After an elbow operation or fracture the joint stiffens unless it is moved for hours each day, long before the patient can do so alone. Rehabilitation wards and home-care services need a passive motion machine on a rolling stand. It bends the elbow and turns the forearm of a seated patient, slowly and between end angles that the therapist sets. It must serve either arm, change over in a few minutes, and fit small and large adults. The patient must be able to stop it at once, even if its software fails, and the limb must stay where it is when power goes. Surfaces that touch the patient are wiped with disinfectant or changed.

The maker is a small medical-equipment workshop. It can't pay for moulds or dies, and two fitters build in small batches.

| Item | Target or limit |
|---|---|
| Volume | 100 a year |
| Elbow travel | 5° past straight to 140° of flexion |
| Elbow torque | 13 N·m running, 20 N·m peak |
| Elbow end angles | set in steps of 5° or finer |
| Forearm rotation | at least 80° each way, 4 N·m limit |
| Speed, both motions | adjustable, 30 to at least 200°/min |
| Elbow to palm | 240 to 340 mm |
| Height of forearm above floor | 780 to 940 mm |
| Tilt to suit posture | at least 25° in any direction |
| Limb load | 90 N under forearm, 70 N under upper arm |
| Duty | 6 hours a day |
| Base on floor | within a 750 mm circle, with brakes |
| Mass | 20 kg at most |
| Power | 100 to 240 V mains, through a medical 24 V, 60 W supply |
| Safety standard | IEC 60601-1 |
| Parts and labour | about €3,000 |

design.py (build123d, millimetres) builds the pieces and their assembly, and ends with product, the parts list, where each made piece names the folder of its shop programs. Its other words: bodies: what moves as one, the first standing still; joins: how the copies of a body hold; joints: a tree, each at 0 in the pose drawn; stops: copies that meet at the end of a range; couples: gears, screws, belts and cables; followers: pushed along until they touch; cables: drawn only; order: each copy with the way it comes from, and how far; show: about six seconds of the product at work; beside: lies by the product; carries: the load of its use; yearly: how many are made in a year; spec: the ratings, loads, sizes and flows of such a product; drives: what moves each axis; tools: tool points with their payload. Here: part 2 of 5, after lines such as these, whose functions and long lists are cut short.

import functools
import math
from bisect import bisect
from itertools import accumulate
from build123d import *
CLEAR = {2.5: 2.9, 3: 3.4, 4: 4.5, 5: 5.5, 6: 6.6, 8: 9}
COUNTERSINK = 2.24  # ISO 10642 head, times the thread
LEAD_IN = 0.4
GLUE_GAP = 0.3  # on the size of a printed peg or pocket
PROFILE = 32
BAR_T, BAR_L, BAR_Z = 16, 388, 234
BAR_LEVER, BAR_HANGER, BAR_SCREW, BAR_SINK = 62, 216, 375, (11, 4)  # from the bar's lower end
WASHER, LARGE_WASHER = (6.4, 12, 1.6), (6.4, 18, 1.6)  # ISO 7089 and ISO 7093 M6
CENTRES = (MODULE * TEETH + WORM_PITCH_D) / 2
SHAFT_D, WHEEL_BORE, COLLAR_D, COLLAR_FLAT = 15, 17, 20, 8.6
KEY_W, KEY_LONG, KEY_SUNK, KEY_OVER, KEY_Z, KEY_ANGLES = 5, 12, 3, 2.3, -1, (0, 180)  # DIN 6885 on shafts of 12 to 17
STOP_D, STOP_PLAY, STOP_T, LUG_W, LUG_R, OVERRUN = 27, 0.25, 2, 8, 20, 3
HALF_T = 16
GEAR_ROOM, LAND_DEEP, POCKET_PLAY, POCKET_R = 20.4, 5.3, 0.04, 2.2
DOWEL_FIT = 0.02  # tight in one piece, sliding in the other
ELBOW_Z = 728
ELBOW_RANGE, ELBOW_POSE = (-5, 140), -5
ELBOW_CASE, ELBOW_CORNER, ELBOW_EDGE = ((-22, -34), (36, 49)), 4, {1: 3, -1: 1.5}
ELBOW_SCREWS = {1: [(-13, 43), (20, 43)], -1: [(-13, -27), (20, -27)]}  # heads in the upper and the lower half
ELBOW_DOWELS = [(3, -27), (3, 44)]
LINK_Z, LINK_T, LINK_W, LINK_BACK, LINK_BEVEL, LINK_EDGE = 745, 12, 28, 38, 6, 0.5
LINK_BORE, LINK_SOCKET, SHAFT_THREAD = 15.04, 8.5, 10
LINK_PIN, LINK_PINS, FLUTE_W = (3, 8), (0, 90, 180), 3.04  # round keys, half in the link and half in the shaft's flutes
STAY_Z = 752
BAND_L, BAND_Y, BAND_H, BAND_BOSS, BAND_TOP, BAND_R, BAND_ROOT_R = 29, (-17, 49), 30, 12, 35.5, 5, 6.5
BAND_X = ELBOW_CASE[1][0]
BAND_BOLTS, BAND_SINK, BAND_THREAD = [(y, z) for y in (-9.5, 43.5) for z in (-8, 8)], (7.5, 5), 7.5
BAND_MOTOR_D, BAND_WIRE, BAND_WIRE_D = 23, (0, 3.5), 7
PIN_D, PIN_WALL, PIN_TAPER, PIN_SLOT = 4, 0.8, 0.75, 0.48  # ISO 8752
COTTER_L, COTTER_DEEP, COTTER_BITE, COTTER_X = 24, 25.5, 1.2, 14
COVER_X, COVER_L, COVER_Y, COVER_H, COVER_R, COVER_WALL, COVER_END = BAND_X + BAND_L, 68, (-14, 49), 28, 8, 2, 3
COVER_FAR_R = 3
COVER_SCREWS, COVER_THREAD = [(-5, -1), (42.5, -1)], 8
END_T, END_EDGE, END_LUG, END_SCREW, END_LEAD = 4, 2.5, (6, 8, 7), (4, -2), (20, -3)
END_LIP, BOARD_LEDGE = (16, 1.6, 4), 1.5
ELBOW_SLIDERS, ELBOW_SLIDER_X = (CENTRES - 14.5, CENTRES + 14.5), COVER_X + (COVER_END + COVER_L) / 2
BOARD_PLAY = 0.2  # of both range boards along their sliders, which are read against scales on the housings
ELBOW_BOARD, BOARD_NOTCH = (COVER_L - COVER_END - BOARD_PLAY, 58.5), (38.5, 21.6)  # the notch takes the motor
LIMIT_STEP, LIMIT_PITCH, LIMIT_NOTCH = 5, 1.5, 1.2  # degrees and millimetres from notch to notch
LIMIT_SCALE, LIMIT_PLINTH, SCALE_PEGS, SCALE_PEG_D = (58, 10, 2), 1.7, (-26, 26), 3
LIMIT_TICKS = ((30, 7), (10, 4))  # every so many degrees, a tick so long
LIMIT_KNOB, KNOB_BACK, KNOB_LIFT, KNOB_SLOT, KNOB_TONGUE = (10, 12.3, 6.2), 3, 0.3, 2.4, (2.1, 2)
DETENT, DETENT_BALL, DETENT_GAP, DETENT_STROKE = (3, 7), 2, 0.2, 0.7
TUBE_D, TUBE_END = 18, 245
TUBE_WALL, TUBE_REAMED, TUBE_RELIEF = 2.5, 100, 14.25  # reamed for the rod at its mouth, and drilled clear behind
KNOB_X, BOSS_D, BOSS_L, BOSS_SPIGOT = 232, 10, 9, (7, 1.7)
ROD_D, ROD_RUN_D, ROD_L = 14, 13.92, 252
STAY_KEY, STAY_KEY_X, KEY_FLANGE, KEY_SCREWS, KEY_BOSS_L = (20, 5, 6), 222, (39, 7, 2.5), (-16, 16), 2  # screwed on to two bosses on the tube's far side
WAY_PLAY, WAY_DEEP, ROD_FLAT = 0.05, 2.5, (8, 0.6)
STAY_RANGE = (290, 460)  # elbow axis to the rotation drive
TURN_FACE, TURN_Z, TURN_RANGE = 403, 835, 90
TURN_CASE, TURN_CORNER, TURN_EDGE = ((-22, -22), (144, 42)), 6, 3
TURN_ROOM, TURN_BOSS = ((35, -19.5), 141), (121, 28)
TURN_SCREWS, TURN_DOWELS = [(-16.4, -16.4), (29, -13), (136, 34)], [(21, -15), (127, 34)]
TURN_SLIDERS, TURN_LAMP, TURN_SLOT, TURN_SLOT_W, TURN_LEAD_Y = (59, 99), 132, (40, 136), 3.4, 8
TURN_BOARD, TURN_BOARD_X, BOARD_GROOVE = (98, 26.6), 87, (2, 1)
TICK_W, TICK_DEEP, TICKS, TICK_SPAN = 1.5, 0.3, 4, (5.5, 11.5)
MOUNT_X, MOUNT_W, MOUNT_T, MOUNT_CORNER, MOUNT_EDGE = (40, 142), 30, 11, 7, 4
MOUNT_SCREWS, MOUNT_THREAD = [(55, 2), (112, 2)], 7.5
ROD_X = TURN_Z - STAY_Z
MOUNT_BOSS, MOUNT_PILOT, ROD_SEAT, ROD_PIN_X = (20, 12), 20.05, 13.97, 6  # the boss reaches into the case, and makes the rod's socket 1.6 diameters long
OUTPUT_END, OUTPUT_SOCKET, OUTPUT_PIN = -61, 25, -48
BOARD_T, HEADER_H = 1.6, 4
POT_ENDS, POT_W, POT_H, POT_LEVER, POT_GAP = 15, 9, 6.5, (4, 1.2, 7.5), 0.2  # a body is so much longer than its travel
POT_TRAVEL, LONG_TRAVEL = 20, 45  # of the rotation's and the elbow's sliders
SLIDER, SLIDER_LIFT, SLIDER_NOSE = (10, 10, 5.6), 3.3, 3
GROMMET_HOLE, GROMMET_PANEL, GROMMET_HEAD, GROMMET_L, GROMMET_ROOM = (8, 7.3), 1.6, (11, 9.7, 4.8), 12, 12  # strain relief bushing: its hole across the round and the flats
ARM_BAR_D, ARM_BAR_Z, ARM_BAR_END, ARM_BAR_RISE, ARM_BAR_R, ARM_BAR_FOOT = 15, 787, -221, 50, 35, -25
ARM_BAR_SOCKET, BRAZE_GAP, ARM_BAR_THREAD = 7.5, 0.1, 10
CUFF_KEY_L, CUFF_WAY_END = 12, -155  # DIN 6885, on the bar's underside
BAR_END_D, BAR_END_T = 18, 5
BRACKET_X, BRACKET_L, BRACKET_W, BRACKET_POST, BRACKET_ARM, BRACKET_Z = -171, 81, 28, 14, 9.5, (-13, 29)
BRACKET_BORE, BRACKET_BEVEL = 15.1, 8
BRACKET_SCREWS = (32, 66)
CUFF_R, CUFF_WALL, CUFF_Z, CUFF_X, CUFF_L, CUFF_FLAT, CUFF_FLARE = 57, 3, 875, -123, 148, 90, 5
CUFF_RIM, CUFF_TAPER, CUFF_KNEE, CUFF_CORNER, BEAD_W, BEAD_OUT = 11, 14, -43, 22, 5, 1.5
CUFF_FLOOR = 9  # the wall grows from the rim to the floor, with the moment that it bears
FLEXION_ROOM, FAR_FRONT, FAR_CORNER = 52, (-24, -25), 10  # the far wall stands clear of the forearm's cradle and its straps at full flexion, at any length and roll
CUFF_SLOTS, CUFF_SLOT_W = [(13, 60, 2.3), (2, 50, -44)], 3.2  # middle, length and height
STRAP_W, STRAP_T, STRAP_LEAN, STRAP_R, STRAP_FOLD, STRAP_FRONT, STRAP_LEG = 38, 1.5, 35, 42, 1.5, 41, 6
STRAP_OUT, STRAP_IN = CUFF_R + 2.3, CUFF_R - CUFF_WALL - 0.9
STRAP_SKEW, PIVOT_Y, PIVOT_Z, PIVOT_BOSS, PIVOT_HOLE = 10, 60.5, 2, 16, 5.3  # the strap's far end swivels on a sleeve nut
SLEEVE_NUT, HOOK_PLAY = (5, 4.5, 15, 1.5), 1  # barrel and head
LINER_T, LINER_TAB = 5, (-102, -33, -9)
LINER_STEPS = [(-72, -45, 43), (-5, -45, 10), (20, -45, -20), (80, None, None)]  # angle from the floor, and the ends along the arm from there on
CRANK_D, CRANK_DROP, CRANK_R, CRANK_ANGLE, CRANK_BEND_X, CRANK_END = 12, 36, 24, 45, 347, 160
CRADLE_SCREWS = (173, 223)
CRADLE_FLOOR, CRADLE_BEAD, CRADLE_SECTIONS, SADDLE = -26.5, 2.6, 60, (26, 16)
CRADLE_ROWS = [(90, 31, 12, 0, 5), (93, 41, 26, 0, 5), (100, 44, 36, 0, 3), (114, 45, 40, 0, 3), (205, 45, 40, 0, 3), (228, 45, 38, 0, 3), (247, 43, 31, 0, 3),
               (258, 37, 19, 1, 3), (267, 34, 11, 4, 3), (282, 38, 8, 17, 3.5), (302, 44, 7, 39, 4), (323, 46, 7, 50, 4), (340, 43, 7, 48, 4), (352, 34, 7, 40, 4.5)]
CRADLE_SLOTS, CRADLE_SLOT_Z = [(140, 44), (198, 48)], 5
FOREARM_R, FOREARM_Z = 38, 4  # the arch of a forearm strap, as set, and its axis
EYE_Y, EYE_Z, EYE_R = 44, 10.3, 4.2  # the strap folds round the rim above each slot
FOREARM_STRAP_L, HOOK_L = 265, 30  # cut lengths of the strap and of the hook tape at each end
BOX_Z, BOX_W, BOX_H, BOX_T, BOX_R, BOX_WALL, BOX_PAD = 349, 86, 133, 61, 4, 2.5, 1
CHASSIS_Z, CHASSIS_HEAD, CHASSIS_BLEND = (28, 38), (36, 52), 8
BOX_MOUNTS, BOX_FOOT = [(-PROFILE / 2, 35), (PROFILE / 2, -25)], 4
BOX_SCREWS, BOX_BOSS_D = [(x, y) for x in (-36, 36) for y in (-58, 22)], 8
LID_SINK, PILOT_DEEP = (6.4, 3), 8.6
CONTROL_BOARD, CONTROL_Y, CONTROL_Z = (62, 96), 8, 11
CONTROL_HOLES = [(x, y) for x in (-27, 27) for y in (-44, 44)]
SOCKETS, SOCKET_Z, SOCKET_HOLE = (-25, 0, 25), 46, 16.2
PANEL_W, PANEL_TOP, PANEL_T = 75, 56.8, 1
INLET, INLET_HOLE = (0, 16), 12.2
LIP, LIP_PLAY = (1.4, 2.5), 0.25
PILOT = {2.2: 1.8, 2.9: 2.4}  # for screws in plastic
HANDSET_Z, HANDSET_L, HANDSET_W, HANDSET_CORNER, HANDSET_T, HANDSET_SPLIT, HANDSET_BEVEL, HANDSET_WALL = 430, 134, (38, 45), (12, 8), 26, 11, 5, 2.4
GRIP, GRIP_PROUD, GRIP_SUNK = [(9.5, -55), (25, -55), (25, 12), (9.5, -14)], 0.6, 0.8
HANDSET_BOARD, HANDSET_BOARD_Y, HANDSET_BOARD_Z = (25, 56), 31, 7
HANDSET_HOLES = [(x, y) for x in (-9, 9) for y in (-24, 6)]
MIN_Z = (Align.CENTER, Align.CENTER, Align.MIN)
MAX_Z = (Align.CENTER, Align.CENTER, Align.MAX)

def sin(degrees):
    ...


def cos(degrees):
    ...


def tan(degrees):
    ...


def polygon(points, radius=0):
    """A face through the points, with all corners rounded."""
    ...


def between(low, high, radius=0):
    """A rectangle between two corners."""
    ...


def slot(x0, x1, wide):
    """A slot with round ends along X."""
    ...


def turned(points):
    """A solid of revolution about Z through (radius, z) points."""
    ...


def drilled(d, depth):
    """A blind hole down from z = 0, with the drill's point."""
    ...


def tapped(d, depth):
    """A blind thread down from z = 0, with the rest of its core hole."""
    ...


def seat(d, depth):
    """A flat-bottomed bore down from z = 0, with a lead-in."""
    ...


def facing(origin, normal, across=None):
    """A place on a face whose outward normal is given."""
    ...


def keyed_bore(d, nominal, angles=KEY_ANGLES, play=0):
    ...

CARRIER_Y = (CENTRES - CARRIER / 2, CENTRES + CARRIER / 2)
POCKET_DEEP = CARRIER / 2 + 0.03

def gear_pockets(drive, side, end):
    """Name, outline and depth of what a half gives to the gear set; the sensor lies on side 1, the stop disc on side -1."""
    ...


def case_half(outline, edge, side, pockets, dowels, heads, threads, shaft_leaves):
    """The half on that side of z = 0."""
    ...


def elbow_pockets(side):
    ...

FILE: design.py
def elbow_case(side):
    with BuildPart() as half:
        add(case_half(between(*ELBOW_CASE, ELBOW_CORNER), ELBOW_EDGE[side], side, elbow_pockets(side), ELBOW_DOWELS, ELBOW_SCREWS[side], ELBOW_SCREWS[-side], True))
        with Locations(*[facing((BAND_X, y, z), (1, 0, 0)) for y, z in BAND_BOLTS if z * side > 0]):
            add(tapped(4, BAND_THREAD), mode=Mode.SUBTRACT)
    return half.part


def make_elbow_case_top():
    return elbow_case(1)


def make_elbow_case_bottom():
    return elbow_case(-1)


TURN_WALL_Y = TURN_ROOM[0][1]
TURN_BOARD_Y = TURN_WALL_Y + POT_GAP + POT_H  # the face that carries the sliders
BOARD_GROOVE_L = TURN_BOARD[0] + BOARD_PLAY - math.sqrt(BOARD_GROOVE[0] ** 2 - BOARD_T**2)  # between centres: its round ends stop the board's corners


def turn_pockets(side):
    (x0, y0), x1, y1 = *TURN_ROOM, CARRIER_Y[1] + POCKET_PLAY
    room = polygon([(x0, y0), (x1, y0), (x1, TURN_BOSS[1]), (TURN_BOSS[0], TURN_BOSS[1]), (TURN_BOSS[0], y1), (x0, y1)], 4.5)
    with BuildSketch() as groove:
        with Locations((TURN_BOARD_X, TURN_BOARD_Y + BOARD_T / 2)):
            SlotCenterToCenter(BOARD_GROOVE_L, BOARD_GROOVE[0])
    return [("motor room", room, POCKET_DEEP), *gear_pockets("turn", side, x0 + 7),
            ("slider slot", between((TURN_SLOT[0], TURN_CASE[0][1] - 5), (TURN_SLOT[1], y0 + 5), 3.5), TURN_SLOT_W / 2),
            ("grommet room", between((x1 - 8, TURN_LEAD_Y - GROMMET_ROOM / 2), (TURN_CASE[1][0] - GROMMET_PANEL, TURN_LEAD_Y + GROMMET_ROOM / 2), POCKET_R), GROMMET_ROOM / 2),
            ("lead notch", between((x1 - 4, TURN_LEAD_Y - GROMMET_HOLE[0] / 2), (TURN_CASE[1][0] + 4, TURN_LEAD_Y + GROMMET_HOLE[0] / 2), POCKET_R), GROMMET_HOLE[1] / 2),
            ("board groove", groove.sketch, POCKET_DEEP + BOARD_GROOVE[1])]


def make_rotation_case_outer():
    return case_half(between(*TURN_CASE, TURN_CORNER), TURN_EDGE, 1, turn_pockets(1), TURN_DOWELS, TURN_SCREWS, [], False)


TICK_AT = [x + POT_TRAVEL * (k / (TICKS - 1) - 0.5) for x in TURN_SLIDERS for k in range(TICKS)]


def make_rotation_case_inner():
    with BuildPart() as half:
        add(case_half(between(*TURN_CASE, TURN_CORNER), TURN_EDGE, -1, turn_pockets(-1), TURN_DOWELS, [], TURN_SCREWS, True))
        with Locations(*MOUNT_SCREWS):
            Hole(CLEAR[4] / 2)
        with Locations(facing((ROD_X, 0, -HALF_T), (0, 0, -1))):
            add(seat(MOUNT_PILOT, HALF_T), mode=Mode.SUBTRACT)
        with BuildSketch(Plane.XZ.offset(-TURN_CASE[0][1])):  # a tick every 30 degrees
            with Locations(*[(x, -sum(TICK_SPAN) / 2) for x in TICK_AT]):
                SlotCenterToCenter(TICK_SPAN[1] - TICK_SPAN[0], TICK_W, rotation=90)
        extrude(amount=-TICK_DEEP, mode=Mode.SUBTRACT)
    return half.part


def mount_outline():
    return between((MOUNT_X[0], -MOUNT_W / 2), (MOUNT_X[1], MOUNT_W / 2), MOUNT_CORNER)


def make_rod_mount():
    """Lies with z = 0 on the inner half, piloted by its boss. The rod is bonded in with retaining compound, and pinned."""
    with BuildPart() as mount:
        extrude(mount_outline(), -MOUNT_T)
        fillet(mount.edges().group_by(Axis.Z)[0], MOUNT_EDGE)
        with Locations((ROD_X, 0)):
            Cylinder(MOUNT_BOSS[0] / 2, MOUNT_BOSS[1], align=MIN_Z)
        chamfer(mount.edges().group_by(Axis.Z)[-1], LEAD_IN)
        with Locations(facing((ROD_X, 0, -MOUNT_T), (0, 0, -1))):
            add(seat(ROD_SEAT, MOUNT_T + MOUNT_BOSS[1]), mode=Mode.SUBTRACT)
        with Locations(*MOUNT_SCREWS):
            add(tapped(4, MOUNT_THREAD), mode=Mode.SUBTRACT)
        with Locations(facing((ROD_X, 0, ROD_PIN_X), (0, 1, 0))):
            Hole(PIN_D / 2)
    return mount.part


# ---------------------------------------------------------------- stay and motor cover

STAY_UP = STAY_Z - ELBOW_Z
COTTER_UP = STAY_UP - TUBE_D / 2 + COTTER_BITE - PIN_D / 2
TUBE_SEAT = TUBE_D + 0.03


def band_outline():
    (near, far), half = BAND_Y, BAND_H / 2
    with BuildSketch() as outline:
        add(polygon([(near, -half), (far, -half), (far, half), (BAND_BOSS, half), (BAND_BOSS, BAND_TOP), (near, BAND_TOP)]))
        fillet([v for v in outline.vertices() if abs(v.X - BAND_BOSS) + abs(v.Y - half) < 0.1], BAND_ROOT_R)
        fillet([v for v in outline.vertices() if v.X < near + 0.1 or v.X > far - 0.1 or v.Y > BAND_TOP - 0.1], BAND_R)
    return outline.sketch


def make_stay_block():
    """Bolted to the end of the elbow case; Z runs along the stay, Y up."""
    with BuildPart() as block:
        extrude(band_outline(), BAND_L)
        chamfer(block.edges().group_by(Axis.Z)[0] + block.edges().group_by(Axis.Z)[-1], LEAD_IN)
        with Locations((0, STAY_UP, BAND_L)):
            add(seat(TUBE_SEAT, BAND_L), mode=Mode.SUBTRACT)
        with Locations((CENTRES, 0)):
            Hole(BAND_MOTOR_D / 2)
        with Locations(BAND_WIRE):
            Hole(BAND_WIRE_D / 2)
        with Locations(*[(x, y, BAND_L) for x, y in BAND_BOLTS]):
            CounterBoreHole(CLEAR[4] / 2, BAND_SINK[0] / 2, BAND_SINK[1])
        with Locations(*[(x, y, BAND_L) for x, y in COVER_SCREWS]):
            add(tapped(3, COVER_THREAD), mode=Mode.SUBTRACT)
        with Locations(facing((BAND_Y[0], COTTER_UP, COTTER_X), (-1, 0, 0))):
            add(drilled(PIN_D, COTTER_DEEP), mode=Mode.SUBTRACT)
    return block.part


TUBE_L = TUBE_END - BAND_X
NOTCH_W = PIN_D + 0.1


KEY_ALONG = STAY_KEY_X - BAND_X
KEY_BOSSES = [(KEY_ALONG + x, TUBE_D / 2, 0) for x in KEY_SCREWS]


def key_slot():
    reach = (STAY_KEY[0] + WAY_PLAY) / 2
    return Plane.XZ * slot(KEY_ALONG - reach, KEY_ALONG + reach, STAY_KEY[1] + WAY_PLAY)


def make_stay_tube():
    """Along X; a cotter in the notch keeps it from turning in the block, and the key in its slot keeps the rod from turning."""
    with BuildPart() as tube:
        with BuildSketch(Plane.YZ):
            Circle(TUBE_D / 2)
            Circle(TUBE_D / 2 - TUBE_WALL, mode=Mode.SUBTRACT)
        extrude(amount=TUBE_L)
        with Locations(facing((0, 0, 0), (-1, 0, 0))):
            Hole(ROD_D / 2)
            add(drilled(TUBE_RELIEF, TUBE_L - TUBE_REAMED), mode=Mode.SUBTRACT)
        with Locations((COTTER_X, 0, COTTER_BITE - TUBE_D / 2)):
            Box(NOTCH_W, TUBE_D, TUBE_D, align=MAX_Z, mode=Mode.SUBTRACT)
        with Locations((KNOB_X - BAND_X, 0, 0)):
            Cylinder(BOSS_SPIGOT[0] / 2, TUBE_D, align=MAX_Z, mode=Mode.SUBTRACT)
        extrude(key_slot(), TUBE_D, dir=(0, 1, 0), mode=Mode.SUBTRACT)
        with Locations(*[facing(at, (0, 1, 0)) for at in KEY_BOSSES]):
            Hole(BOSS_SPIGOT[0] / 2, TUBE_D / 2)
    return tube.part


def key_flange():
    return slot(-KEY_FLANGE[0] / 2, KEY_FLANGE[0] / 2, KEY_FLANGE[1])


def key_tongue():
    return slot(-STAY_KEY[0] / 2, STAY_KEY[0] / 2, STAY_KEY[1])


def make_stay_key():
    """Goes in after the rod. Its flange seats on the bosses at z = 0, and keeps its tongue 0.5 off the keyway's floor"""
    with BuildPart() as key:
        extrude(key_flange(), KEY_FLANGE[2])
        extrude(key_tongue(), -STAY_KEY[2])
        chamfer(key.edges().group_by(Axis.Z)[0], LEAD_IN / 2)
        with Locations(*[(x, 0) for x in KEY_SCREWS]):
            Hole(CLEAR[3] / 2)
    return key.part


def tube_boss(long, d):
    """Brazed into the tube's wall, which is too thin for a thread."""
    spigot = (BOSS_SPIGOT[0] - BRAZE_GAP) / 2
    with BuildPart() as boss:
        add(turned([(0, -long), (BOSS_D / 2 - LEAD_IN, -long), (BOSS_D / 2, LEAD_IN - long), (BOSS_D / 2, 0), (spigot, 0), (spigot, BOSS_SPIGOT[1]), (0, BOSS_SPIGOT[1])]))
        Hole(d / 2)
    return boss.part


def make_knob_boss():
    return tube_boss(BOSS_L, 5)


def make_key_boss():
    return tube_boss(KEY_BOSS_L, 3)


def rod_stretch(x, reach, wide):
    """What passes that place of the tube as the rod slides from stop to stop."""
    return slot(x - STAY_RANGE[1] - reach, x - STAY_RANGE[0] + reach, wide)


def rod_keyway():
    return Plane.XZ.offset(WAY_DEEP - ROD_RUN_D / 2) * rod_stretch(STAY_KEY_X, STAY_KEY[0] / 2, STAY_KEY[1] + WAY_PLAY)


def rod_flat():
    return Plane.XY.offset(ROD_FLAT[1] - ROD_RUN_D / 2) * rod_stretch(KNOB_X, ROD_FLAT[0] - 2, ROD_FLAT[0])


def make_stay_rod():
    """Along X, entering the rotation case at x = 0. The wing screw bears on the flat below; the ends of the keyway in its far side are the stops."""
    with BuildPart() as rod:
        with BuildSketch(Plane.YZ.offset(-ROD_L)):
            Circle(ROD_RUN_D / 2)
        extrude(amount=ROD_L + MOUNT_BOSS[1])
        chamfer(rod.edges().filter_by(GeomType.CIRCLE), LEAD_IN)
        extrude(rod_keyway(), ROD_D, dir=(0, 1, 0), mode=Mode.SUBTRACT)
        extrude(rod_flat(), ROD_D, dir=(0, 0, -1), mode=Mode.SUBTRACT)
        with Locations(facing((ROD_PIN_X, 0, 0), (0, 1, 0))):
            Hole(PIN_D / 2)
    return rod.part


ELBOW_BOARD_Z = COVER_H / 2 - COVER_WALL - POT_GAP - POT_H  # the face that carries the sliders
COVER_MID = sum(COVER_Y) / 2


def cover_outline(inset=0):
    with BuildSketch() as outline:
        add(between((COVER_Y[0] + inset, inset - COVER_H / 2), (COVER_Y[1] - inset, COVER_H / 2 - inset)))
        fillet([v for v in outline.vertices() if v.X < COVER_MID or v.Y < 0], COVER_R - inset)
        fillet(max(outline.vertices(), key=lambda v: v.X + v.Y), COVER_FAR_R - inset)
    return outline.sketch


def make_motor_cover():
    """Z runs along the stay, Y up. The range board slides in on two ledges, its sliders to both sides of the motor and of the scale's plinth; the cover's end holds it home."""
    middle = ELBOW_SLIDER_X - COVER_X
    with BuildPart() as cover:
        extrude(cover_outline(), COVER_L)
        extrude(Plane.XY.offset(COVER_END) * cover_outline(COVER_WALL), COVER_L, mode=Mode.SUBTRACT)
        with Locations(*[(y - s * (COVER_WALL + BOARD_LEDGE / 2), ELBOW_BOARD_Z - BOARD_T - BOARD_LEDGE / 2) for s, y in zip((-1, 1), COVER_Y)]):
            Box(BOARD_LEDGE, BOARD_LEDGE, COVER_L, align=MIN_Z)
        with Locations(*[(y, COVER_H / 2 - COVER_WALL / 2, middle - (LONG_TRAVEL + LIMIT_KNOB[0]) / 2 - LIP_PLAY) for y in ELBOW_SLIDERS]):
            Box(KNOB_SLOT, COVER_WALL + 1, COVER_L, align=MIN_Z, mode=Mode.SUBTRACT)
        with Locations(facing((CENTRES, COVER_H / 2, middle), (0, 1, 0), (0, 0, 1))):
            Box(LIMIT_SCALE[0], LIMIT_SCALE[1] - 2 * LIMIT_NOTCH, LIMIT_PLINTH, align=MIN_Z)
            with Locations(*[(x, 0, LIMIT_PLINTH) for x in SCALE_PEGS]):
                Cylinder((SCALE_PEG_D - GLUE_GAP) / 2, LIMIT_SCALE[2], align=MIN_Z)
        for at, d in ((CENTRES, 0), BAND_MOTOR_D), (BAND_WIRE, BAND_WIRE_D), *[(at, CLEAR[3]) for at in COVER_SCREWS]:
            with Locations(at):
                Cylinder(d / 2, COVER_END, align=MIN_Z, mode=Mode.SUBTRACT)
        with Locations(facing((0, END_SCREW[1], COVER_L - END_SCREW[0]), (1, 0, 0))):
            Hole(CLEAR[2.5] / 2)
    return cover.part


def grommet_hole(deep):
    """In a wall whose outside is z = 0, with room behind the thickness that the bushing grips."""
    with BuildPart() as hole:
        Cylinder(GROMMET_HOLE[0] / 2, 2 * GROMMET_PANEL)
        Box(GROMMET_ROOM, GROMMET_HOLE[1], GROMMET_ROOM, mode=Mode.INTERSECT)
        with Locations((0, 0, -GROMMET_PANEL)):
            Cylinder(GROMMET_ROOM / 2, deep - GROMMET_PANEL, align=MAX_Z)
    return hole.part


def make_cover_end():
    with BuildPart() as end:
        extrude(cover_outline(), END_T)
        fillet(end.edges().group_by(Axis.Z)[-1], END_EDGE)
        with Locations((CENTRES, COVER_H / 2 - COVER_WALL - 0.1 - END_LIP[1] / 2)):  # bears the cover's roof between the slots
            Box(*END_LIP, align=MAX_Z)
        for s, y in zip((-1, 1), COVER_Y):
            with Locations((y - s * (COVER_WALL + 0.1 + END_LUG[0] / 2), END_SCREW[1], 0)):
                Box(END_LUG[0], END_LUG[2], END_LUG[1], align=MAX_Z)
            with Locations(facing((y, END_SCREW[1], -END_SCREW[0]), (s, 0, 0))):
                Hole(PILOT[2.2] / 2, COVER_WALL + END_LUG[0] + 1)
        with Locations((*END_LEAD, END_T)):
            add(grommet_hole(END_T), mode=Mode.SUBTRACT)
    return end.part


def make_slider_knob():
    """Its nose points to +Y, at the ticks."""
    long, wide, high = SLIDER
    with BuildPart() as knob:
        extrude(polygon([(-long / 2, -wide / 2), (long / 2, -wide / 2), (long / 2, wide / 2 - SLIDER_NOSE), (0, wide / 2 + 0.5), (-long / 2, wide / 2 - SLIDER_NOSE)], 1.8), high)
        fillet(knob.edges().group_by(Axis.Z)[-1], 1.2)
        Box(POT_LEVER[0] + GLUE_GAP, POT_LEVER[1] + GLUE_GAP, POT_LEVER[2] - SLIDER_LIFT, align=MIN_Z, mode=Mode.SUBTRACT)
    return knob.part


def limit_place(degrees):
    """Along the scale, from its middle."""
    return (sum(ELBOW_RANGE) / 2 - degrees) * LIMIT_PITCH / LIMIT_STEP


LIMIT_ANGLES = range(ELBOW_RANGE[0], ELBOW_RANGE[1] + 1, LIMIT_STEP)
LIMIT_MARKS = [(limit_place(angle), max(long for step, long in LIMIT_TICKS if angle % step == 0)) for angle in LIMIT_ANGLES if angle % LIMIT_TICKS[-1][0] == 0]


def scale_blank():
    with BuildSketch() as outline:
        RectangleRounded(*LIMIT_SCALE[:2], 2)
    return outline.sketch


def engraved(long):
    """A pointed cutter's groove along Y, down from z = 0."""
    with BuildPart() as groove:
        extrude(Plane.XZ * polygon([(-TICK_DEEP, 0), (0, -TICK_DEEP), (TICK_DEEP, 0)]), long / 2, both=True)
        with Locations((0, -long / 2), (0, long / 2)):
            Cone(0, TICK_DEEP, TICK_DEEP, align=MAX_Z)
    return groove.part


def make_limit_scale():
    """Lies between the elbow's two knobs, whose balls catch in its notches"""
    with BuildPart() as strip:
        extrude(scale_blank(), LIMIT_SCALE[2])
        with Locations(*[(limit_place(angle), s * LIMIT_SCALE[1] / 2) for angle in LIMIT_ANGLES for s in (-1, 1)]):
            Hole(LIMIT_NOTCH / 2)
        with Locations(*[(x, 0) for x in SCALE_PEGS]):
            Hole(SCALE_PEG_D / 2)
        for x, long in LIMIT_MARKS:
            with Locations((x, 0, LIMIT_SCALE[2])):
                add(engraved(long), mode=Mode.SUBTRACT)
    return strip.part


KNOB_NOSE = LIMIT_KNOB[1] - KNOB_BACK
DETENT_Z = LIMIT_PLINTH + LIMIT_SCALE[2] / 2 - KNOB_LIFT
DETENT_OUT = DETENT_GAP + DETENT_BALL / 2 - math.sqrt(DETENT_BALL**2 - LIMIT_NOTCH**2) / 2  # the ball stands out so far when it lies in a notch


def make_limit_knob():
    """Its nose points to +Y, at the scale, and holds the detent; its tongue takes the detent's push to the side of the cover's slot."""
    long, _, high = LIMIT_KNOB
    nose = DETENT[0] / 2 + 1.5
    with BuildPart() as knob:
        extrude(polygon([(-long / 2, -KNOB_BACK), (long / 2, -KNOB_BACK), (long / 2, KNOB_BACK), (nose, KNOB_NOSE), (-nose, KNOB_NOSE), (-long / 2, KNOB_BACK)], 1.5), high)
        fillet(knob.edges().group_by(Axis.Z)[-1], 1)
        with Locations((0, (KNOB_TONGUE[0] - KNOB_SLOT) / 2)):
            Box(long - 3, *KNOB_TONGUE, align=MAX_Z)
        with Locations((0, 0, POT_LEVER[2] - POT_GAP - COVER_WALL - KNOB_LIFT)):
            Box(POT_LEVER[0] + GLUE_GAP, POT_LEVER[1] + GLUE_GAP, high, align=MAX_Z, mode=Mode.SUBTRACT)
        Box(POT_LEVER[0] + GLUE_GAP, 2 * KNOB_SLOT, high, align=MAX_Z, mode=Mode.SUBTRACT)
        with Locations(facing((0, KNOB_NOSE, DETENT_Z), (0, 1, 0))):
            Hole((DETENT[0] + GLUE_GAP / 2) / 2, DETENT[1])
    return knob.part


def board(size, holes=(), hole_d=3.2):
    with BuildPart() as card:
        Box(*size, BOARD_T, align=MIN_Z)
        for at in holes:
            with Locations(at):
                Hole(hole_d / 2)
    return card.part


def elbow_board_corners():
    (x, y), (deep, wide), motor = (v / 2 for v in ELBOW_BOARD), BOARD_NOTCH, CENTRES - COVER_MID
    return [(-x, -y), (x, -y), (x, y), (-x, y), (-x, motor + wide / 2), (deep - x, motor + wide / 2), (deep - x, motor - wide / 2), (-x, motor - wide / 2)]


def make_elbow_board():
    with BuildPart() as card:
        extrude(polygon(elbow_board_corners()), BOARD_T)
    return card.part


def make_rotation_board():
    return board(TURN_BOARD)


# ---------------------------------------------------------------- upper arm support

def link_outline():
    half = LINK_W / 2
    with BuildSketch() as outline:
        add(polygon([(0, -half), (0, half), (LINK_BEVEL - LINK_BACK, half), (-LINK_BACK, half - LINK_BEVEL), (-LINK_BACK, LINK_BEVEL - half), (LINK_BEVEL - LINK_BACK, -half)]))
        Circle(half)
        fillet([v for v in outline.vertices() if v.X < -half - 1], 2)
    return outline.sketch


LINK_PIN_AT = [(SHAFT_D / 2 * cos(angle), SHAFT_D / 2 * sin(angle)) for angle in LINK_PINS]
LINK_PIN_HOLE = LINK_PIN[0] + DOWEL_FIT


def make_link():
    with BuildPart() as link:
        extrude(link_outline(), LINK_T)
        chamfer(link.edges().group_by(Axis.Z)[0] + link.edges().group_by(Axis.Z)[-1], LINK_EDGE)
        with Locations(facing((0, 0, 0), (0, 0, -1))):
            add(seat(LINK_BORE, LINK_SOCKET), mode=Mode.SUBTRACT)
        with Locations(*[facing((x, y, 0), (0, 0, -1)) for x, y in LINK_PIN_AT]):
            add(drilled(LINK_PIN_HOLE, LINK_SOCKET), mode=Mode.SUBTRACT)
        with Locations((0, 0, LINK_T)):
            CounterSinkHole(CLEAR[5] / 2, COUNTERSINK * 5 / 2, counter_sink_angle=90)
        with Locations(facing((ARM_BAR_FOOT, 0, LINK_T), (-cos(ARM_BAR_RISE), 0, sin(ARM_BAR_RISE)))):
            Cylinder((ARM_BAR_D + BRAZE_GAP) / 2, 2 * ARM_BAR_SOCKET, mode=Mode.SUBTRACT)
    return link.part


ARM_BAR_SLANT = (ARM_BAR_Z - LINK_Z - LINK_T - ARM_BAR_R * (1 - cos(ARM_BAR_RISE))) / sin(ARM_BAR_RISE)
ARM_BAR_LEVEL = ARM_BAR_FOOT - ARM_BAR_SLANT * cos(ARM_BAR_RISE) - ARM_BAR_R * sin(ARM_BAR_RISE)  # where its straight begins


def bar_keyway():
    return Plane.XY.offset(KEY_SUNK - ARM_BAR_D / 2) * slot(ARM_BAR_END - KEY_W, CUFF_WAY_END, KEY_W + WAY_PLAY)

def make_arm_bar():
    """Its straight lies on the X axis; the keyway keeps the cuff upright."""
    with BuildPart() as bar:
        with BuildLine(Plane.XZ) as path:
            straight = Line((ARM_BAR_END, 0), (ARM_BAR_LEVEL, 0))
            bend = JernArc(straight @ 1, (1, 0), ARM_BAR_R, -ARM_BAR_RISE)
            PolarLine(bend @ 1, ARM_BAR_SLANT + ARM_BAR_SOCKET, -ARM_BAR_RISE)
        with BuildSketch(Plane.YZ.offset(ARM_BAR_END)):
            Circle(ARM_BAR_D / 2)
        sweep(path=path.line)
        extrude(bar_keyway(), -ARM_BAR_D, mode=Mode.SUBTRACT)
        with Locations(facing((ARM_BAR_END, 0, 0), (-1, 0, 0))):
            add(tapped(5, ARM_BAR_THREAD), mode=Mode.SUBTRACT)
    return bar.part


def make_bar_end():
    """Keeps the cuff on the bar."""
    with BuildPart() as end:
        Cylinder(BAR_END_D / 2, BAR_END_T, align=MIN_Z)
        fillet(end.edges().group_by(Axis.Z)[-1], 1.5)
        with Locations((0, 0, BAR_END_T)):
            CounterSinkHole(CLEAR[5] / 2, COUNTERSINK * 5 / 2, counter_sink_angle=90)
    return end.part


def bracket_outline():
    half = BRACKET_W / 2
    return polygon([(0, -half), (BRACKET_L, -half), (BRACKET_L, half - BRACKET_BEVEL), (BRACKET_L - BRACKET_BEVEL, half), (0, half)])


def make_cuff_bracket():
    """Slides on the bar, which runs along X; the lever's stud bears on the bar."""
    low, high = BRACKET_Z
    with BuildPart() as bracket:
        extrude(Plane.XY.offset(low) * bracket_outline(), high - low)
        with Locations((BRACKET_POST, 0, high - BRACKET_ARM)):
            Box(BRACKET_L, BRACKET_W, high - low, align=(Align.MIN, Align.CENTER, Align.MAX), mode=Mode.SUBTRACT)
        with Locations(facing((0, 0, 0), (-1, 0, 0))):
            add(seat(BRACKET_BORE, BRACKET_POST), mode=Mode.SUBTRACT)
        extrude(Plane.YZ * keyed_bore(BRACKET_BORE, ARM_BAR_D, [-90]), BRACKET_POST, mode=Mode.SUBTRACT)
        with Locations(facing((BRACKET_POST / 2, -BRACKET_W / 2, 0), (0, -1, 0))):
            Hole(5 / 2, BRACKET_W / 2)
        with Locations(*[(x, 0, high) for x in BRACKET_SCREWS]):
            Hole(5 / 2)
    return bracket.part


def flared(radius):
    """A barrel about X that widens toward both ends."""
    flare = CUFF_L / 2 - CUFF_FLAT / 2 + 4
    with BuildPart() as barrel:
        with BuildSketch():
            with BuildLine():
                Line((-CUFF_FLAT / 2, radius), (CUFF_FLAT / 2, radius))
                for s in (-1, 1):
                    lip = TangentArc((s * CUFF_FLAT / 2, radius), (s * (CUFF_FLAT / 2 + flare), radius + CUFF_FLARE), tangent=(s, 0))
                    Polyline(lip @ 1, (s * (CUFF_FLAT / 2 + flare), 0), (0, 0))
            make_face()
        revolve(axis=Axis.X)
    return barrel.part


def cuff_zone(inset):
    """What lies within the cuff's edge: the near wall tapers to both ends, and the far wall is cut back round the forearm."""
    low, half, rim, forearm = -CUFF_R - 2 * CUFF_FLARE, CUFF_L / 2 - inset, CUFF_RIM - inset, ELBOW_RANGE[1] + OVERRUN
    with BuildPart() as zone:
        with BuildSketch(Plane.XZ) as near:
            add(polygon([(-half, low), (half, low), (half, CUFF_KNEE), (half - CUFF_TAPER, rim), (CUFF_TAPER - half, rim), (-half, CUFF_KNEE)]))
            fillet(near.vertices().group_by(Axis.Y)[-1], CUFF_CORNER - inset)
            fillet([v for v in near.vertices() if abs(v.Y - CUFF_KNEE) < 0.01], 30)
        extrude(amount=2 * CUFF_R)
        with BuildSketch(Plane.XZ) as far:
            add(polygon([(-half, low), (half, low), (half, FAR_FRONT[1]), (FAR_FRONT[0] - inset, FAR_FRONT[1]), (FAR_FRONT[0] - inset, rim), (-half, rim)]))
            fillet(far.vertices().group_by(Axis.Y)[-1], FAR_CORNER - inset)
        extrude(amount=-2 * CUFF_R)
        with Locations(facing((-CUFF_X, 0, TURN_Z - CUFF_Z), (cos(forearm), sin(forearm), 0), (0, 0, 1))):
            Cylinder(FLEXION_ROOM + inset, 2 * CUFF_L, align=MIN_Z, mode=Mode.SUBTRACT)
    return zone.part


CUFF_PAD_Z = ARM_BAR_Z + BRACKET_Z[1] - CUFF_Z
CUFF_SCREWS = [BRACKET_X + x - CUFF_X for x in BRACKET_SCREWS]
CUFF_HOLLOW = CUFF_FLOOR - CUFF_WALL  # the hollow's axis lies so far above the outside's


@functools.cache
def make_upper_cuff():
    """A trough about X with a beaded rim, two strap slots in the near wall, and a boss for the strap on the far one."""
    pivot = facing((PIVOT_X, PIVOT_Y, PIVOT_Z), (0, 1, 0))
    with BuildPart() as bead:
        add(flared(CUFF_R + BEAD_OUT))
        add(cuff_zone(BEAD_W), mode=Mode.SUBTRACT)
    with BuildPart() as cuff:
        add(flared(CUFF_R))
        add(bead.part)
        with Locations((BRACKET_X + BRACKET_L / 2 + 4 - CUFF_X, 0, CUFF_PAD_Z)):
            Box(BRACKET_L - 8, BRACKET_W, CUFF_FLOOR, align=MIN_Z)
        with Locations(pivot):
            Cylinder(PIVOT_BOSS / 2, CUFF_FLOOR, align=MAX_Z)
        with Locations((0, 0, CUFF_HOLLOW)):
            add(flared(CUFF_R - CUFF_WALL), mode=Mode.SUBTRACT)
        add(cuff_zone(0), mode=Mode.INTERSECT)
        with BuildSketch(Plane.XZ.offset(BRACKET_W / 2)):
            for x, long, z in CUFF_SLOTS:
                with Locations((x, z)):
                    SlotOverall(long, CUFF_SLOT_W)
        extrude(amount=CUFF_R, mode=Mode.SUBTRACT)
        with Locations(*[(x, 0, CUFF_FLOOR - CUFF_R + 1) for x in CUFF_SCREWS]):
            CounterSinkHole(CLEAR[5] / 2, COUNTERSINK * 5 / 2 + 1, counter_sink_angle=90)
        with Locations(facing((PIVOT_X, CUFF_R - CUFF_WALL - 1, PIVOT_Z), (0, -1, 0))):
            CounterSinkHole(PIVOT_HOLE / 2, COUNTERSINK * 4 / 2 + 1, CUFF_FLOOR, counter_sink_angle=90)
    return cuff.part


def make_left_cuff():
    """Takes the upper cuff's place for a left arm, with the same screws, and its strap and liner turned over"""
    with BuildPart() as cuff:
        add(mirror(make_upper_cuff(), Plane.XZ, mode=Mode.PRIVATE))
    return cuff.part


LINER_ROWS = [LINER_TAB, *LINER_STEPS]


def make_liner():
    """About the hollow's axis. Its tab stands over the near rim, to lift it out by."""
    with BuildPart() as liner:
        for (first, back, front), (last, _, _) in zip(LINER_ROWS, LINER_ROWS[1:]):
            with BuildSketch(Plane.XY.rotated((first - 90, 0, 0))):
                add(between((back, CUFF_R - CUFF_WALL - LINER_T), (front, CUFF_R - CUFF_WALL)))
            revolve(axis=Axis.X, revolution_arc=last - first)
    return liner.part


# The strap winds on an arch that leans over the arm. In the arch's frame X is its axis, Y runs across the cuff, and the crown's inside is z = 0.
STRAP_RUN = CUFF_SLOTS[0][2]  # height at which it passes through the slot
STRAP_FOOT = STRAP_RUN + STRAP_T / 2 + STRAP_FOLD
STRAP_ALONG, STRAP_ACROSS, STRAP_TILT = STRAP_W / cos(STRAP_LEAN), STRAP_W / cos(STRAP_SKEW), STRAP_LEAN + STRAP_SKEW
STRAP_CROWN = STRAP_OUT - STRAP_R  # half its flat top
# Side, inside radius and height of each quarter turn: the far one, the near one, and the tail that lies back over the near one
STRAP_TURNS = {"far": (1, PIVOT_Y - STRAP_CROWN, 0), "near": (-1, STRAP_IN - STRAP_T - STRAP_CROWN, 0), "tail": (-1, STRAP_R, 2 * STRAP_T)}
STRAP_RISE = STRAP_LEG + STRAP_R - 2 * STRAP_T
STRAP_BACK = (STRAP_RISE - STRAP_TURNS["near"][1] + math.pi / 2 * (STRAP_TURNS["near"][1] + STRAP_T / 2) + STRAP_CROWN) * tan(STRAP_SKEW) + STRAP_ACROSS / 2
ARCH = Pos(STRAP_FRONT, 0, STRAP_FOOT) * Rot(0, STRAP_TILT, 0) * Pos(-STRAP_BACK, 0, STRAP_RISE)


def strap_section(turn, angle):
    """Across a quarter turn, that far round from the crown."""
    side, r, top = STRAP_TURNS[turn]
    run = STRAP_CROWN + math.radians(angle) * (r + STRAP_T / 2)
    out = Vector(0, side * sin(angle), cos(angle))
    middle = Vector(-side * run * tan(STRAP_SKEW), side * STRAP_CROWN, top - r) + out * (r + STRAP_T / 2)
    return Plane(ARCH * facing(middle, Vector(1, 0, 0).cross(out), (1, 0, 0)))


def strap_spring(turn):
    """Back and front end of the line on which a quarter turn meets its leg, as (x, z)."""
    section = strap_section(turn, 90)
    return [(p.X, p.Z) for p in (section.origin + section.x_dir * s * STRAP_ACROSS / 2 for s in (-1, 1))]


FAR_LEAN = STRAP_TILT + STRAP_SKEW
PIVOT_X = strap_section("far", 90).origin.X - (strap_section("far", 90).origin.Z - PIVOT_Z) * tan(FAR_LEAN)
STRAP_FEET = [(STRAP_FRONT - STRAP_ALONG, STRAP_FOOT), (STRAP_FRONT, STRAP_FOOT)]
STRAP_END = [(PIVOT_X + s * STRAP_W / 2 * cos(FAR_LEAN), PIVOT_Z - s * STRAP_W / 2 * sin(FAR_LEAN)) for s in (-1, 1)]


def crown_outline(inset=0):
    x, y = STRAP_ACROSS / 2 - inset, STRAP_CROWN - inset
    return polygon([(a * x - b * y * tan(STRAP_SKEW), b * y) for a, b in ((-1, -1), (1, -1), (1, 1), (-1, 1))])


def make_strap():
    """Loop fabric. It goes from the far wall over the arm, out through the near slot, and back up on to itself."""
    with BuildPart() as strap:
        for top in (0, STRAP_TURNS["tail"][2]):
            extrude(ARCH * Pos(0, 0, top) * crown_outline(), STRAP_T)
        for turn in STRAP_TURNS:
            for angle in range(0, 91, 15):
                with BuildSketch(strap_section(turn, angle)):
                    Rectangle(STRAP_ACROSS, STRAP_T)
            loft()
        for turn, y in (("near", STRAP_IN), ("tail", STRAP_OUT + STRAP_T)):
            extrude(Plane.XZ.offset(y) * polygon([*STRAP_FEET, *reversed(strap_spring(turn))]), -STRAP_T)
        with BuildSketch(Plane.YZ.offset(STRAP_FRONT)):  # the fold in the slot
            for inset, mode in ((0, Mode.ADD), (STRAP_T, Mode.SUBTRACT)):
                add(between((inset - STRAP_OUT - STRAP_T, STRAP_RUN - STRAP_T / 2 + inset), (STRAP_T - STRAP_IN - inset, CUFF_RIM), STRAP_FOLD + STRAP_T - inset), mode=mode)
            add(between((-2 * CUFF_R, STRAP_FOOT), (0, CUFF_R)), mode=Mode.SUBTRACT)
        extrude(amount=-STRAP_ALONG)
        with BuildSketch(Plane.XZ.offset(-PIVOT_Y)):
            add(polygon([*STRAP_END, *reversed(strap_spring("far"))]))
            with Locations((PIVOT_X, PIVOT_Z)):
                Circle(STRAP_W / 2)
                Circle(PIVOT_HOLE / 2, mode=Mode.SUBTRACT)
        extrude(amount=-STRAP_T)
    return strap.part


def make_hook_tape():
    """Sewn under the strap's tail; it grips the loops wherever the tail is laid down."""
    with BuildPart() as tape:
        extrude(crown_outline(HOOK_PLAY), STRAP_T)
    return tape.part


# ---------------------------------------------------------------- forearm cradle

TURN_X = TURN_FACE + HALF_T
CRANK_START = TURN_X + OUTPUT_END + OUTPUT_SOCKET
CRANK_SLANT = (CRANK_DROP - 2 * CRANK_R * (1 - cos(CRANK_ANGLE))) / sin(CRANK_ANGLE)
CRANK_LEVEL = CRANK_BEND_X - 2 * CRANK_R * sin(CRANK_ANGLE) - CRANK_SLANT * cos(CRANK_ANGLE)


def make_cradle_bar():
    """Leaves the rotation shaft along X and is cranked down under the palm rest."""
    with BuildPart() as bar:
        with BuildLine(Plane.XZ) as path:
            first = Line((CRANK_START, 0), (CRANK_BEND_X, 0))
            down = JernArc(first @ 1, (-1, 0), CRANK_R, CRANK_ANGLE)
            slant = PolarLine(down @ 1, CRANK_SLANT, 180 + CRANK_ANGLE)
            level = JernArc(slant @ 1, slant % 1, CRANK_R, -CRANK_ANGLE)
            Line(level @ 1, (CRANK_END, -CRANK_DROP))
        with BuildSketch(Plane.YZ.offset(CRANK_START)):
            Circle(CRANK_D / 2)
        sweep(path=path.line)
        ends = bar.faces().filter_by(GeomType.PLANE)
        chamfer(ends[0].edges() + ends[1].edges(), 0.5)
        with Locations(*[(x, 0) for x in CRADLE_SCREWS]):
            Hole(CLEAR[5] / 2)
        with Locations((TURN_X + OUTPUT_PIN, 0)):
            Hole(PIN_D / 2)
    return bar.part


def eased(rows, count):
    """Rows at even steps, on curves that pass through the given ones and never overshoot them."""
    steps = [math.hypot(b[0] - a[0], max(abs(v - u) for u, v in zip(a[1:], b[1:]))) for a, b in zip(rows, rows[1:])]
    rates = [[(v - u) / h for u, v in zip(a, b)] for a, b, h in zip(rows, rows[1:], steps)]
    slopes = [rates[0], *([2 * p * q / (p + q) if p * q > 0 else 0 for p, q in zip(a, b)] for a, b in zip(rates, rates[1:])), rates[-1]]
    run, out = [0, *accumulate(steps)], []
    for i in range(count):
        s = run[-1] * i / (count - 1)
        k = min(bisect(run, s), len(steps)) - 1
        t, h = (s - run[k]) / steps[k], steps[k]
        out.append([(1 + 2 * t) * (1 - t) ** 2 * a + t * (1 - t) ** 2 * h * p + t * t * (3 - 2 * t) * b + t * t * (t - 1) * h * q for a, b, p, q in zip(rows[k], rows[k + 1], slopes[k], slopes[k + 1])])
    return out


def cradle_section(x, half, rim, palm, wall):
    """An arc with the palm rest raised in its middle, thickened to the wall and ending in a bead."""
    radius = (half**2 + rim**2) / (2 * rim)
    reach = math.asin(half / radius)
    fine = []
    for k in range(201):
        y = radius * math.sin(reach * k / 200)
        fine.append(Vector(x, y, CRADLE_FLOOR + radius - math.sqrt(radius**2 - y**2) + palm * max(1 - (y / (0.92 * half)) ** 2.6, 0) ** 2))
    run = [0, *accumulate((b - a).length for a, b in zip(fine, fine[1:]))]

    def along(s):
        k = min(bisect(run, s), 200) - 1
        way = (fine[k + 1] - fine[k]).normalized()
        return fine[k] + way * (s - run[k]), way, Vector(0, -way.Z, way.Y)

    stations = [((run[-1] - 8) * k / 9, wall / 2) for k in range(1, 10)] + [(run[-1] - 4.5, (wall / 2 + CRADLE_BEAD) / 2), (run[-1] - 1.8, CRADLE_BEAD)]
    tip, way, up = along(run[-1] - 1.8)
    gaps, across, mirrored = [2, 2, 2.7, 3.5] + [4] * 9, Vector(0, -1, 0), Vector(0, up.Y, -up.Z)

    def face(side):
        """From the bead's tip to the middle, and from there to the other tip."""
        right = [along(s)[0] + along(s)[2] * side * t for s, t in stations] + [tip + (way * sin(a) + up * side * cos(a)) * CRADLE_BEAD for a in (45, 90)]
        middle = fine[0] + Vector(0, 0, side * wall / 2)
        return [*reversed(right), middle], [middle, *(Vector(x, -p.Y, p.Z) for p in right)]

    def spline(points, ways, steps):
        return Edge.make_spline(points, [way * sum(steps) for way in ways], parameters=[s / sum(steps) for s in (0, *accumulate(steps))], scale=False)

    inside, outside = face(1), face(-1)
    return Wire([spline(inside[0] + inside[1][1:], [up, mirrored], gaps + gaps[::-1]), spline(outside[0], [-up, across], gaps), spline(outside[1], [across, -mirrored], gaps[::-1])])


CRADLE_TOP = CRADLE_FLOOR + CRADLE_ROWS[3][4] / 2


@functools.cache
def make_forearm_cuff():
    with BuildPart() as cuff:
        add(Solid.make_loft([cradle_section(*row) for row in eased(CRADLE_ROWS, CRADLE_SECTIONS)]))
        with BuildSketch(Plane.XY.offset(CRADLE_FLOOR + 0.6)):
            with Locations(*[(x, 0) for x in CRADLE_SCREWS]):
                RectangleRounded(*SADDLE, 3)
        extrude(amount=-CRADLE_FLOOR - CRANK_DROP + 2.4)
        with Locations(facing((CRANK_END, 0, -CRANK_DROP), (1, 0, 0))):
            Cylinder(CRANK_D / 2, CRADLE_SCREWS[1] - CRANK_END + SADDLE[0], align=MIN_Z, mode=Mode.SUBTRACT)
        with Locations(*[(x, 0, CRADLE_TOP + 1) for x in CRADLE_SCREWS]):
            CounterSinkHole(CLEAR[5] / 2, COUNTERSINK * 5 / 2 + 1, 20, counter_sink_angle=90)
        with BuildSketch(Plane.XZ):
            for x, long in CRADLE_SLOTS:
                with Locations((x, CRADLE_SLOT_Z)):
                    SlotOverall(long, CUFF_SLOT_W)
        extrude(amount=CUFF_R, both=True, mode=Mode.SUBTRACT)
    return cuff.part


# A forearm strap lies about the axis of its arch, X. These radii are to the middle of the fabric.
EYE = (EYE_Y, EYE_Z - FOREARM_Z)
ARCH_MID, TAIL_MID, EYE_MID = FOREARM_R + STRAP_T / 2, FOREARM_R + 2.5 * STRAP_T, EYE_R + STRAP_T / 2


def taut_run(offset):
    """Slope and length of a straight between arch and eye, whose axes lie that far apart across it."""
    reach = math.hypot(*EYE)
    return math.degrees(math.atan2(*EYE) - math.acos(offset / reach)), math.sqrt(reach**2 - offset**2)


ARCH_SLOPE, ARCH_RUN = taut_run(ARCH_MID + EYE_MID)
TAIL_SLOPE, TAIL_RUN = taut_run(TAIL_MID - EYE_MID)
EYE_ARC = 180 + ARCH_SLOPE - TAIL_SLOPE
TAIL_ARC = (math.degrees(FOREARM_STRAP_L / 2 - ARCH_RUN - TAIL_RUN) - ARCH_MID * ARCH_SLOPE - EYE_MID * EYE_ARC) / TAIL_MID
# From the crown to one end: a straight, then a turn's radius and angle
FOREARM_STRAP_PATH = [(0, ARCH_MID, -ARCH_SLOPE), (ARCH_RUN, EYE_MID, EYE_ARC), (TAIL_RUN, TAIL_MID, TAIL_ARC)]


def make_forearm_strap():
    """Fabric with loops on both faces. Each end goes out through a slot, round the rim and back on to the arch; it comes off to be washed"""
    with BuildPart() as strap:
        with BuildSketch(Plane.YZ):
            with BuildLine():
                ends = []
                for side in (-STRAP_T / 2, STRAP_T / 2):
                    at, heading = Vector(0, ARCH_MID + side), Vector(1, 0)
                    for run, radius, angle in FOREARM_STRAP_PATH:
                        if run:
                            at = Line(at, at + heading * run) @ 1
                        turn = JernArc(at, heading, radius - side if angle > 0 else radius + side, angle)
                        at, heading = turn @ 1, turn % 1
                    ends.append(at)
                Line(*ends)
                Line((0, FOREARM_R), (0, FOREARM_R + STRAP_T))
            make_face()
            mirror(about=Plane.YZ)
        extrude(amount=STRAP_W / 2, both=True)
    return strap.part


HOOK_START, HOOK_ARC = TAIL_SLOPE - TAIL_ARC + math.degrees(HOOK_PLAY / TAIL_MID), math.degrees(HOOK_L / (ARCH_MID + STRAP_T))


def make_forearm_hook_tape():
    """Sewn under each end of a forearm strap; it grips the arch, or on a thin arm the back of the other end"""
    with BuildPart() as tape:
        with BuildSketch(Plane.XZ.rotated((HOOK_START, 0, 0))):
            with Locations((0, ARCH_MID + STRAP_T)):
                Rectangle(STRAP_W - 2 * HOOK_PLAY, STRAP_T)
        revolve(axis=Axis.X, revolution_arc=HOOK_ARC)
    return tape.part


# ---------------------------------------------------------------- control box

def box_body(inset):
    with BuildPart() as body:
        with Locations((0, 0, BOX_PAD + inset)):
            Box(BOX_W - 2 * inset, BOX_H - 2 * inset, BOX_T - BOX_PAD - 2 * inset, align=MIN_Z)
        fillet(body.edges(), max(BOX_R - inset, 0.8))
    return body.part


def box_zone(points):
    """A slab across the box, through (y, z) points."""
    with BuildPart() as zone:
        extrude(Plane.YZ * polygon(points), BOX_W, both=True)
    return zone.part


def lid_zone():
    slope = (CHASSIS_HEAD[1] - CHASSIS_HEAD[0]) / (BOX_T - CHASSIS_Z[1])
    with BuildPart() as zone:
        add(box_zone([(-BOX_H, CHASSIS_Z[1]), (CHASSIS_HEAD[0], CHASSIS_Z[1]), (CHASSIS_HEAD[1] + 5 * slope, BOX_T + 5), (-BOX_H, BOX_T + 5)]))
        fillet(zone.edges().filter_by(Axis.X).group_by(Axis.Z)[0].sort_by(Axis.Y)[-1], CHASSIS_BLEND)
    return zone.part


def back_zone(top):
    return box_zone([(-BOX_H, -1), (BOX_H, -1), (BOX_H, top), (-BOX_H, top)])


CONTROL_SCREWS = [(x, y + CONTROL_Y) for x, y in CONTROL_HOLES]


def make_box_back():
    with BuildPart() as back:
        add(box_body(0))
        add(box_body(BOX_WALL), mode=Mode.SUBTRACT)
        add(back_zone(CHASSIS_Z[0]), mode=Mode.INTERSECT)
        with BuildSketch():  # lies on the post, and keeps the box clear of the fork
            RectangleRounded(2 * PROFILE - 14, BOX_H - 30, 4)
        extrude(amount=BOX_PAD + 0.5)
        with Locations(*BOX_MOUNTS):
            Cylinder(LARGE_WASHER[1] / 2 + 0.5, BOX_FOOT, align=MIN_Z)
            Hole(CLEAR[6] / 2)
        for places, top in ((BOX_SCREWS, BOX_T - LID_SINK[1] - BOX_WALL), (CONTROL_SCREWS, CONTROL_Z)):
            with Locations(*[(x, y, top) for x, y in places]):
                Cylinder(BOX_BOSS_D / 2 - 0.5 * (top < 20), top - BOX_PAD - 1, align=MAX_Z)
                Hole(PILOT[2.9] / 2, PILOT_DEEP)
        with Locations(*[(math.copysign(BOX_W / 2 - BOX_WALL - 1.2, x), y, BOX_PAD + BOX_WALL - 0.5) for x, y in BOX_SCREWS]):
            Box(4, 3, CHASSIS_Z[0] - LIP[1] - 5, align=MIN_Z)
        with Locations(facing((INLET[0], -BOX_H / 2, INLET[1]), (0, -1, 0))):
            Hole(INLET_HOLE / 2, BOX_WALL + 1)
    return back.part


def make_box_chassis():
    """The frame between back and lid; its head carries the three sockets."""
    with BuildPart() as lips:
        add(box_body(BOX_WALL + LIP_PLAY))
        add(box_body(BOX_WALL + LIP_PLAY + LIP[0]), mode=Mode.SUBTRACT)
        add(box_zone([(-BOX_H, CHASSIS_Z[0] - LIP[1]), (CHASSIS_HEAD[0], CHASSIS_Z[0] - LIP[1]), (CHASSIS_HEAD[0], CHASSIS_Z[1] + LIP[1]), (-BOX_H, CHASSIS_Z[1] + LIP[1])]), mode=Mode.INTERSECT)
        with Locations(*BOX_SCREWS):
            Box(2 * BOX_BOSS_D, 2 * BOX_BOSS_D, BOX_T, align=MIN_Z, mode=Mode.SUBTRACT)
    with BuildPart() as web:
        add(box_body(BOX_WALL - 1))
        add(box_body(BOX_WALL + 1), mode=Mode.SUBTRACT)
        add(box_zone([(-BOX_H, CHASSIS_Z[0]), (CHASSIS_HEAD[0], CHASSIS_Z[0]), (CHASSIS_HEAD[0], CHASSIS_Z[1]), (-BOX_H, CHASSIS_Z[1])]), mode=Mode.INTERSECT)
    with BuildPart() as chassis:
        add(box_body(0))
        add(box_body(BOX_WALL), mode=Mode.SUBTRACT)
        add(back_zone(CHASSIS_Z[0]), mode=Mode.SUBTRACT)
        add(lid_zone(), mode=Mode.SUBTRACT)
        add(web.part)
        add(lips.part)
        with Locations(*[(x, y, 0) for x, y in BOX_SCREWS]):
            Cylinder(BOX_BOSS_D / 2 + 0.3, BOX_T, align=MIN_Z, mode=Mode.SUBTRACT)
        with Locations(*[facing((x, BOX_H / 2, SOCKET_Z), (0, 1, 0)) for x in SOCKETS]):
            Hole(SOCKET_HOLE / 2, BOX_WALL + 1)
        extrude(Plane.XZ.offset(PANEL_T - BOX_H / 2) * between((-PANEL_W / 2 - LIP_PLAY, 0), (PANEL_W / 2 + LIP_PLAY, PANEL_TOP + LIP_PLAY)), -PANEL_T, mode=Mode.SUBTRACT)
    return chassis.part


def panel_outline():
    return between((-PANEL_W / 2, CHASSIS_Z[0] + LIP_PLAY), (PANEL_W / 2, PANEL_TOP))


def make_socket_panel():
    """Lies flush in the box's top, under the sockets' flanges."""
    with BuildPart() as panel:
        extrude(panel_outline(), PANEL_T)
        with Locations(*[(x, SOCKET_Z) for x in SOCKETS]):
            Hole(SOCKET_HOLE / 2)
    return panel.part


def make_box_lid():
    with BuildPart() as lid:
        add(box_body(0))
        add(box_body(BOX_WALL), mode=Mode.SUBTRACT)
        add(lid_zone(), mode=Mode.INTERSECT)
        with Locations(*[(x, y, BOX_T - BOX_WALL + 0.5) for x, y in BOX_SCREWS]):
            Cylinder(LID_SINK[0] / 2 + 1.6, LID_SINK[1] + 0.5, align=MAX_Z)
        with Locations(*[(x, y, BOX_T) for x, y in BOX_SCREWS]):
            CounterBoreHole(CLEAR[3] / 2, LID_SINK[0] / 2, LID_SINK[1], LID_SINK[1] + BOX_WALL + 0.5)
    return lid.part


def make_control_board():
    return board(CONTROL_BOARD, CONTROL_HOLES)


# ---------------------------------------------------------------- handset

def handset_outline(inset):
    low, high, end = HANDSET_W[0] / 2 - inset, HANDSET_W[1] / 2 - inset, HANDSET_L / 2 - inset
    with BuildSketch() as outline:
        add(polygon([(-low, -end), (low, -end), (high, end), (-high, end)]))
        fillet(outline.vertices().group_by(Axis.Y)[0], HANDSET_CORNER[0] - inset)
        fillet(outline.vertices().group_by(Axis.Y)[-1], HANDSET_CORNER[1] - inset)
    return outline.sketch


def handset_body(inset):
    with BuildPart() as body:
        extrude(Plane.XY.offset(inset) * handset_outline(inset), HANDSET_T - 2 * inset)
        chamfer(body.edges().group_by(Axis.Z)[-1], HANDSET_BEVEL - 0.6 * inset)
        fillet(body.edges().group_by(Axis.Z)[0], max(3 - inset, 0.6))
    return body.part


def grip_zone(side, grown=0):
    points = [(side * (x - grown * (x < 20)), y + math.copysign(grown, y + 30)) for x, y in GRIP]
    with BuildPart() as zone:
        extrude(Plane.XY.offset(HANDSET_SPLIT + LIP[1] - grown) * polygon(points), HANDSET_T)
    return zone.part


def handset_lead_hole():
    with BuildPart() as hole:
        with Locations(facing((0, HANDSET_L / 2, HANDSET_SPLIT), (0, 1, 0), (1, 0, 0))):
            add(grommet_hole(2 * HANDSET_WALL))
    return hole.part


HANDSET_BOARD_SCREWS = [(x, y + HANDSET_BOARD_Y) for x, y in HANDSET_HOLES]
HANGER_Y = BAR_Z + BAR_HANGER - HANDSET_Z
HANDSET_FLOOR = 3  # thickness under the case screws' heads
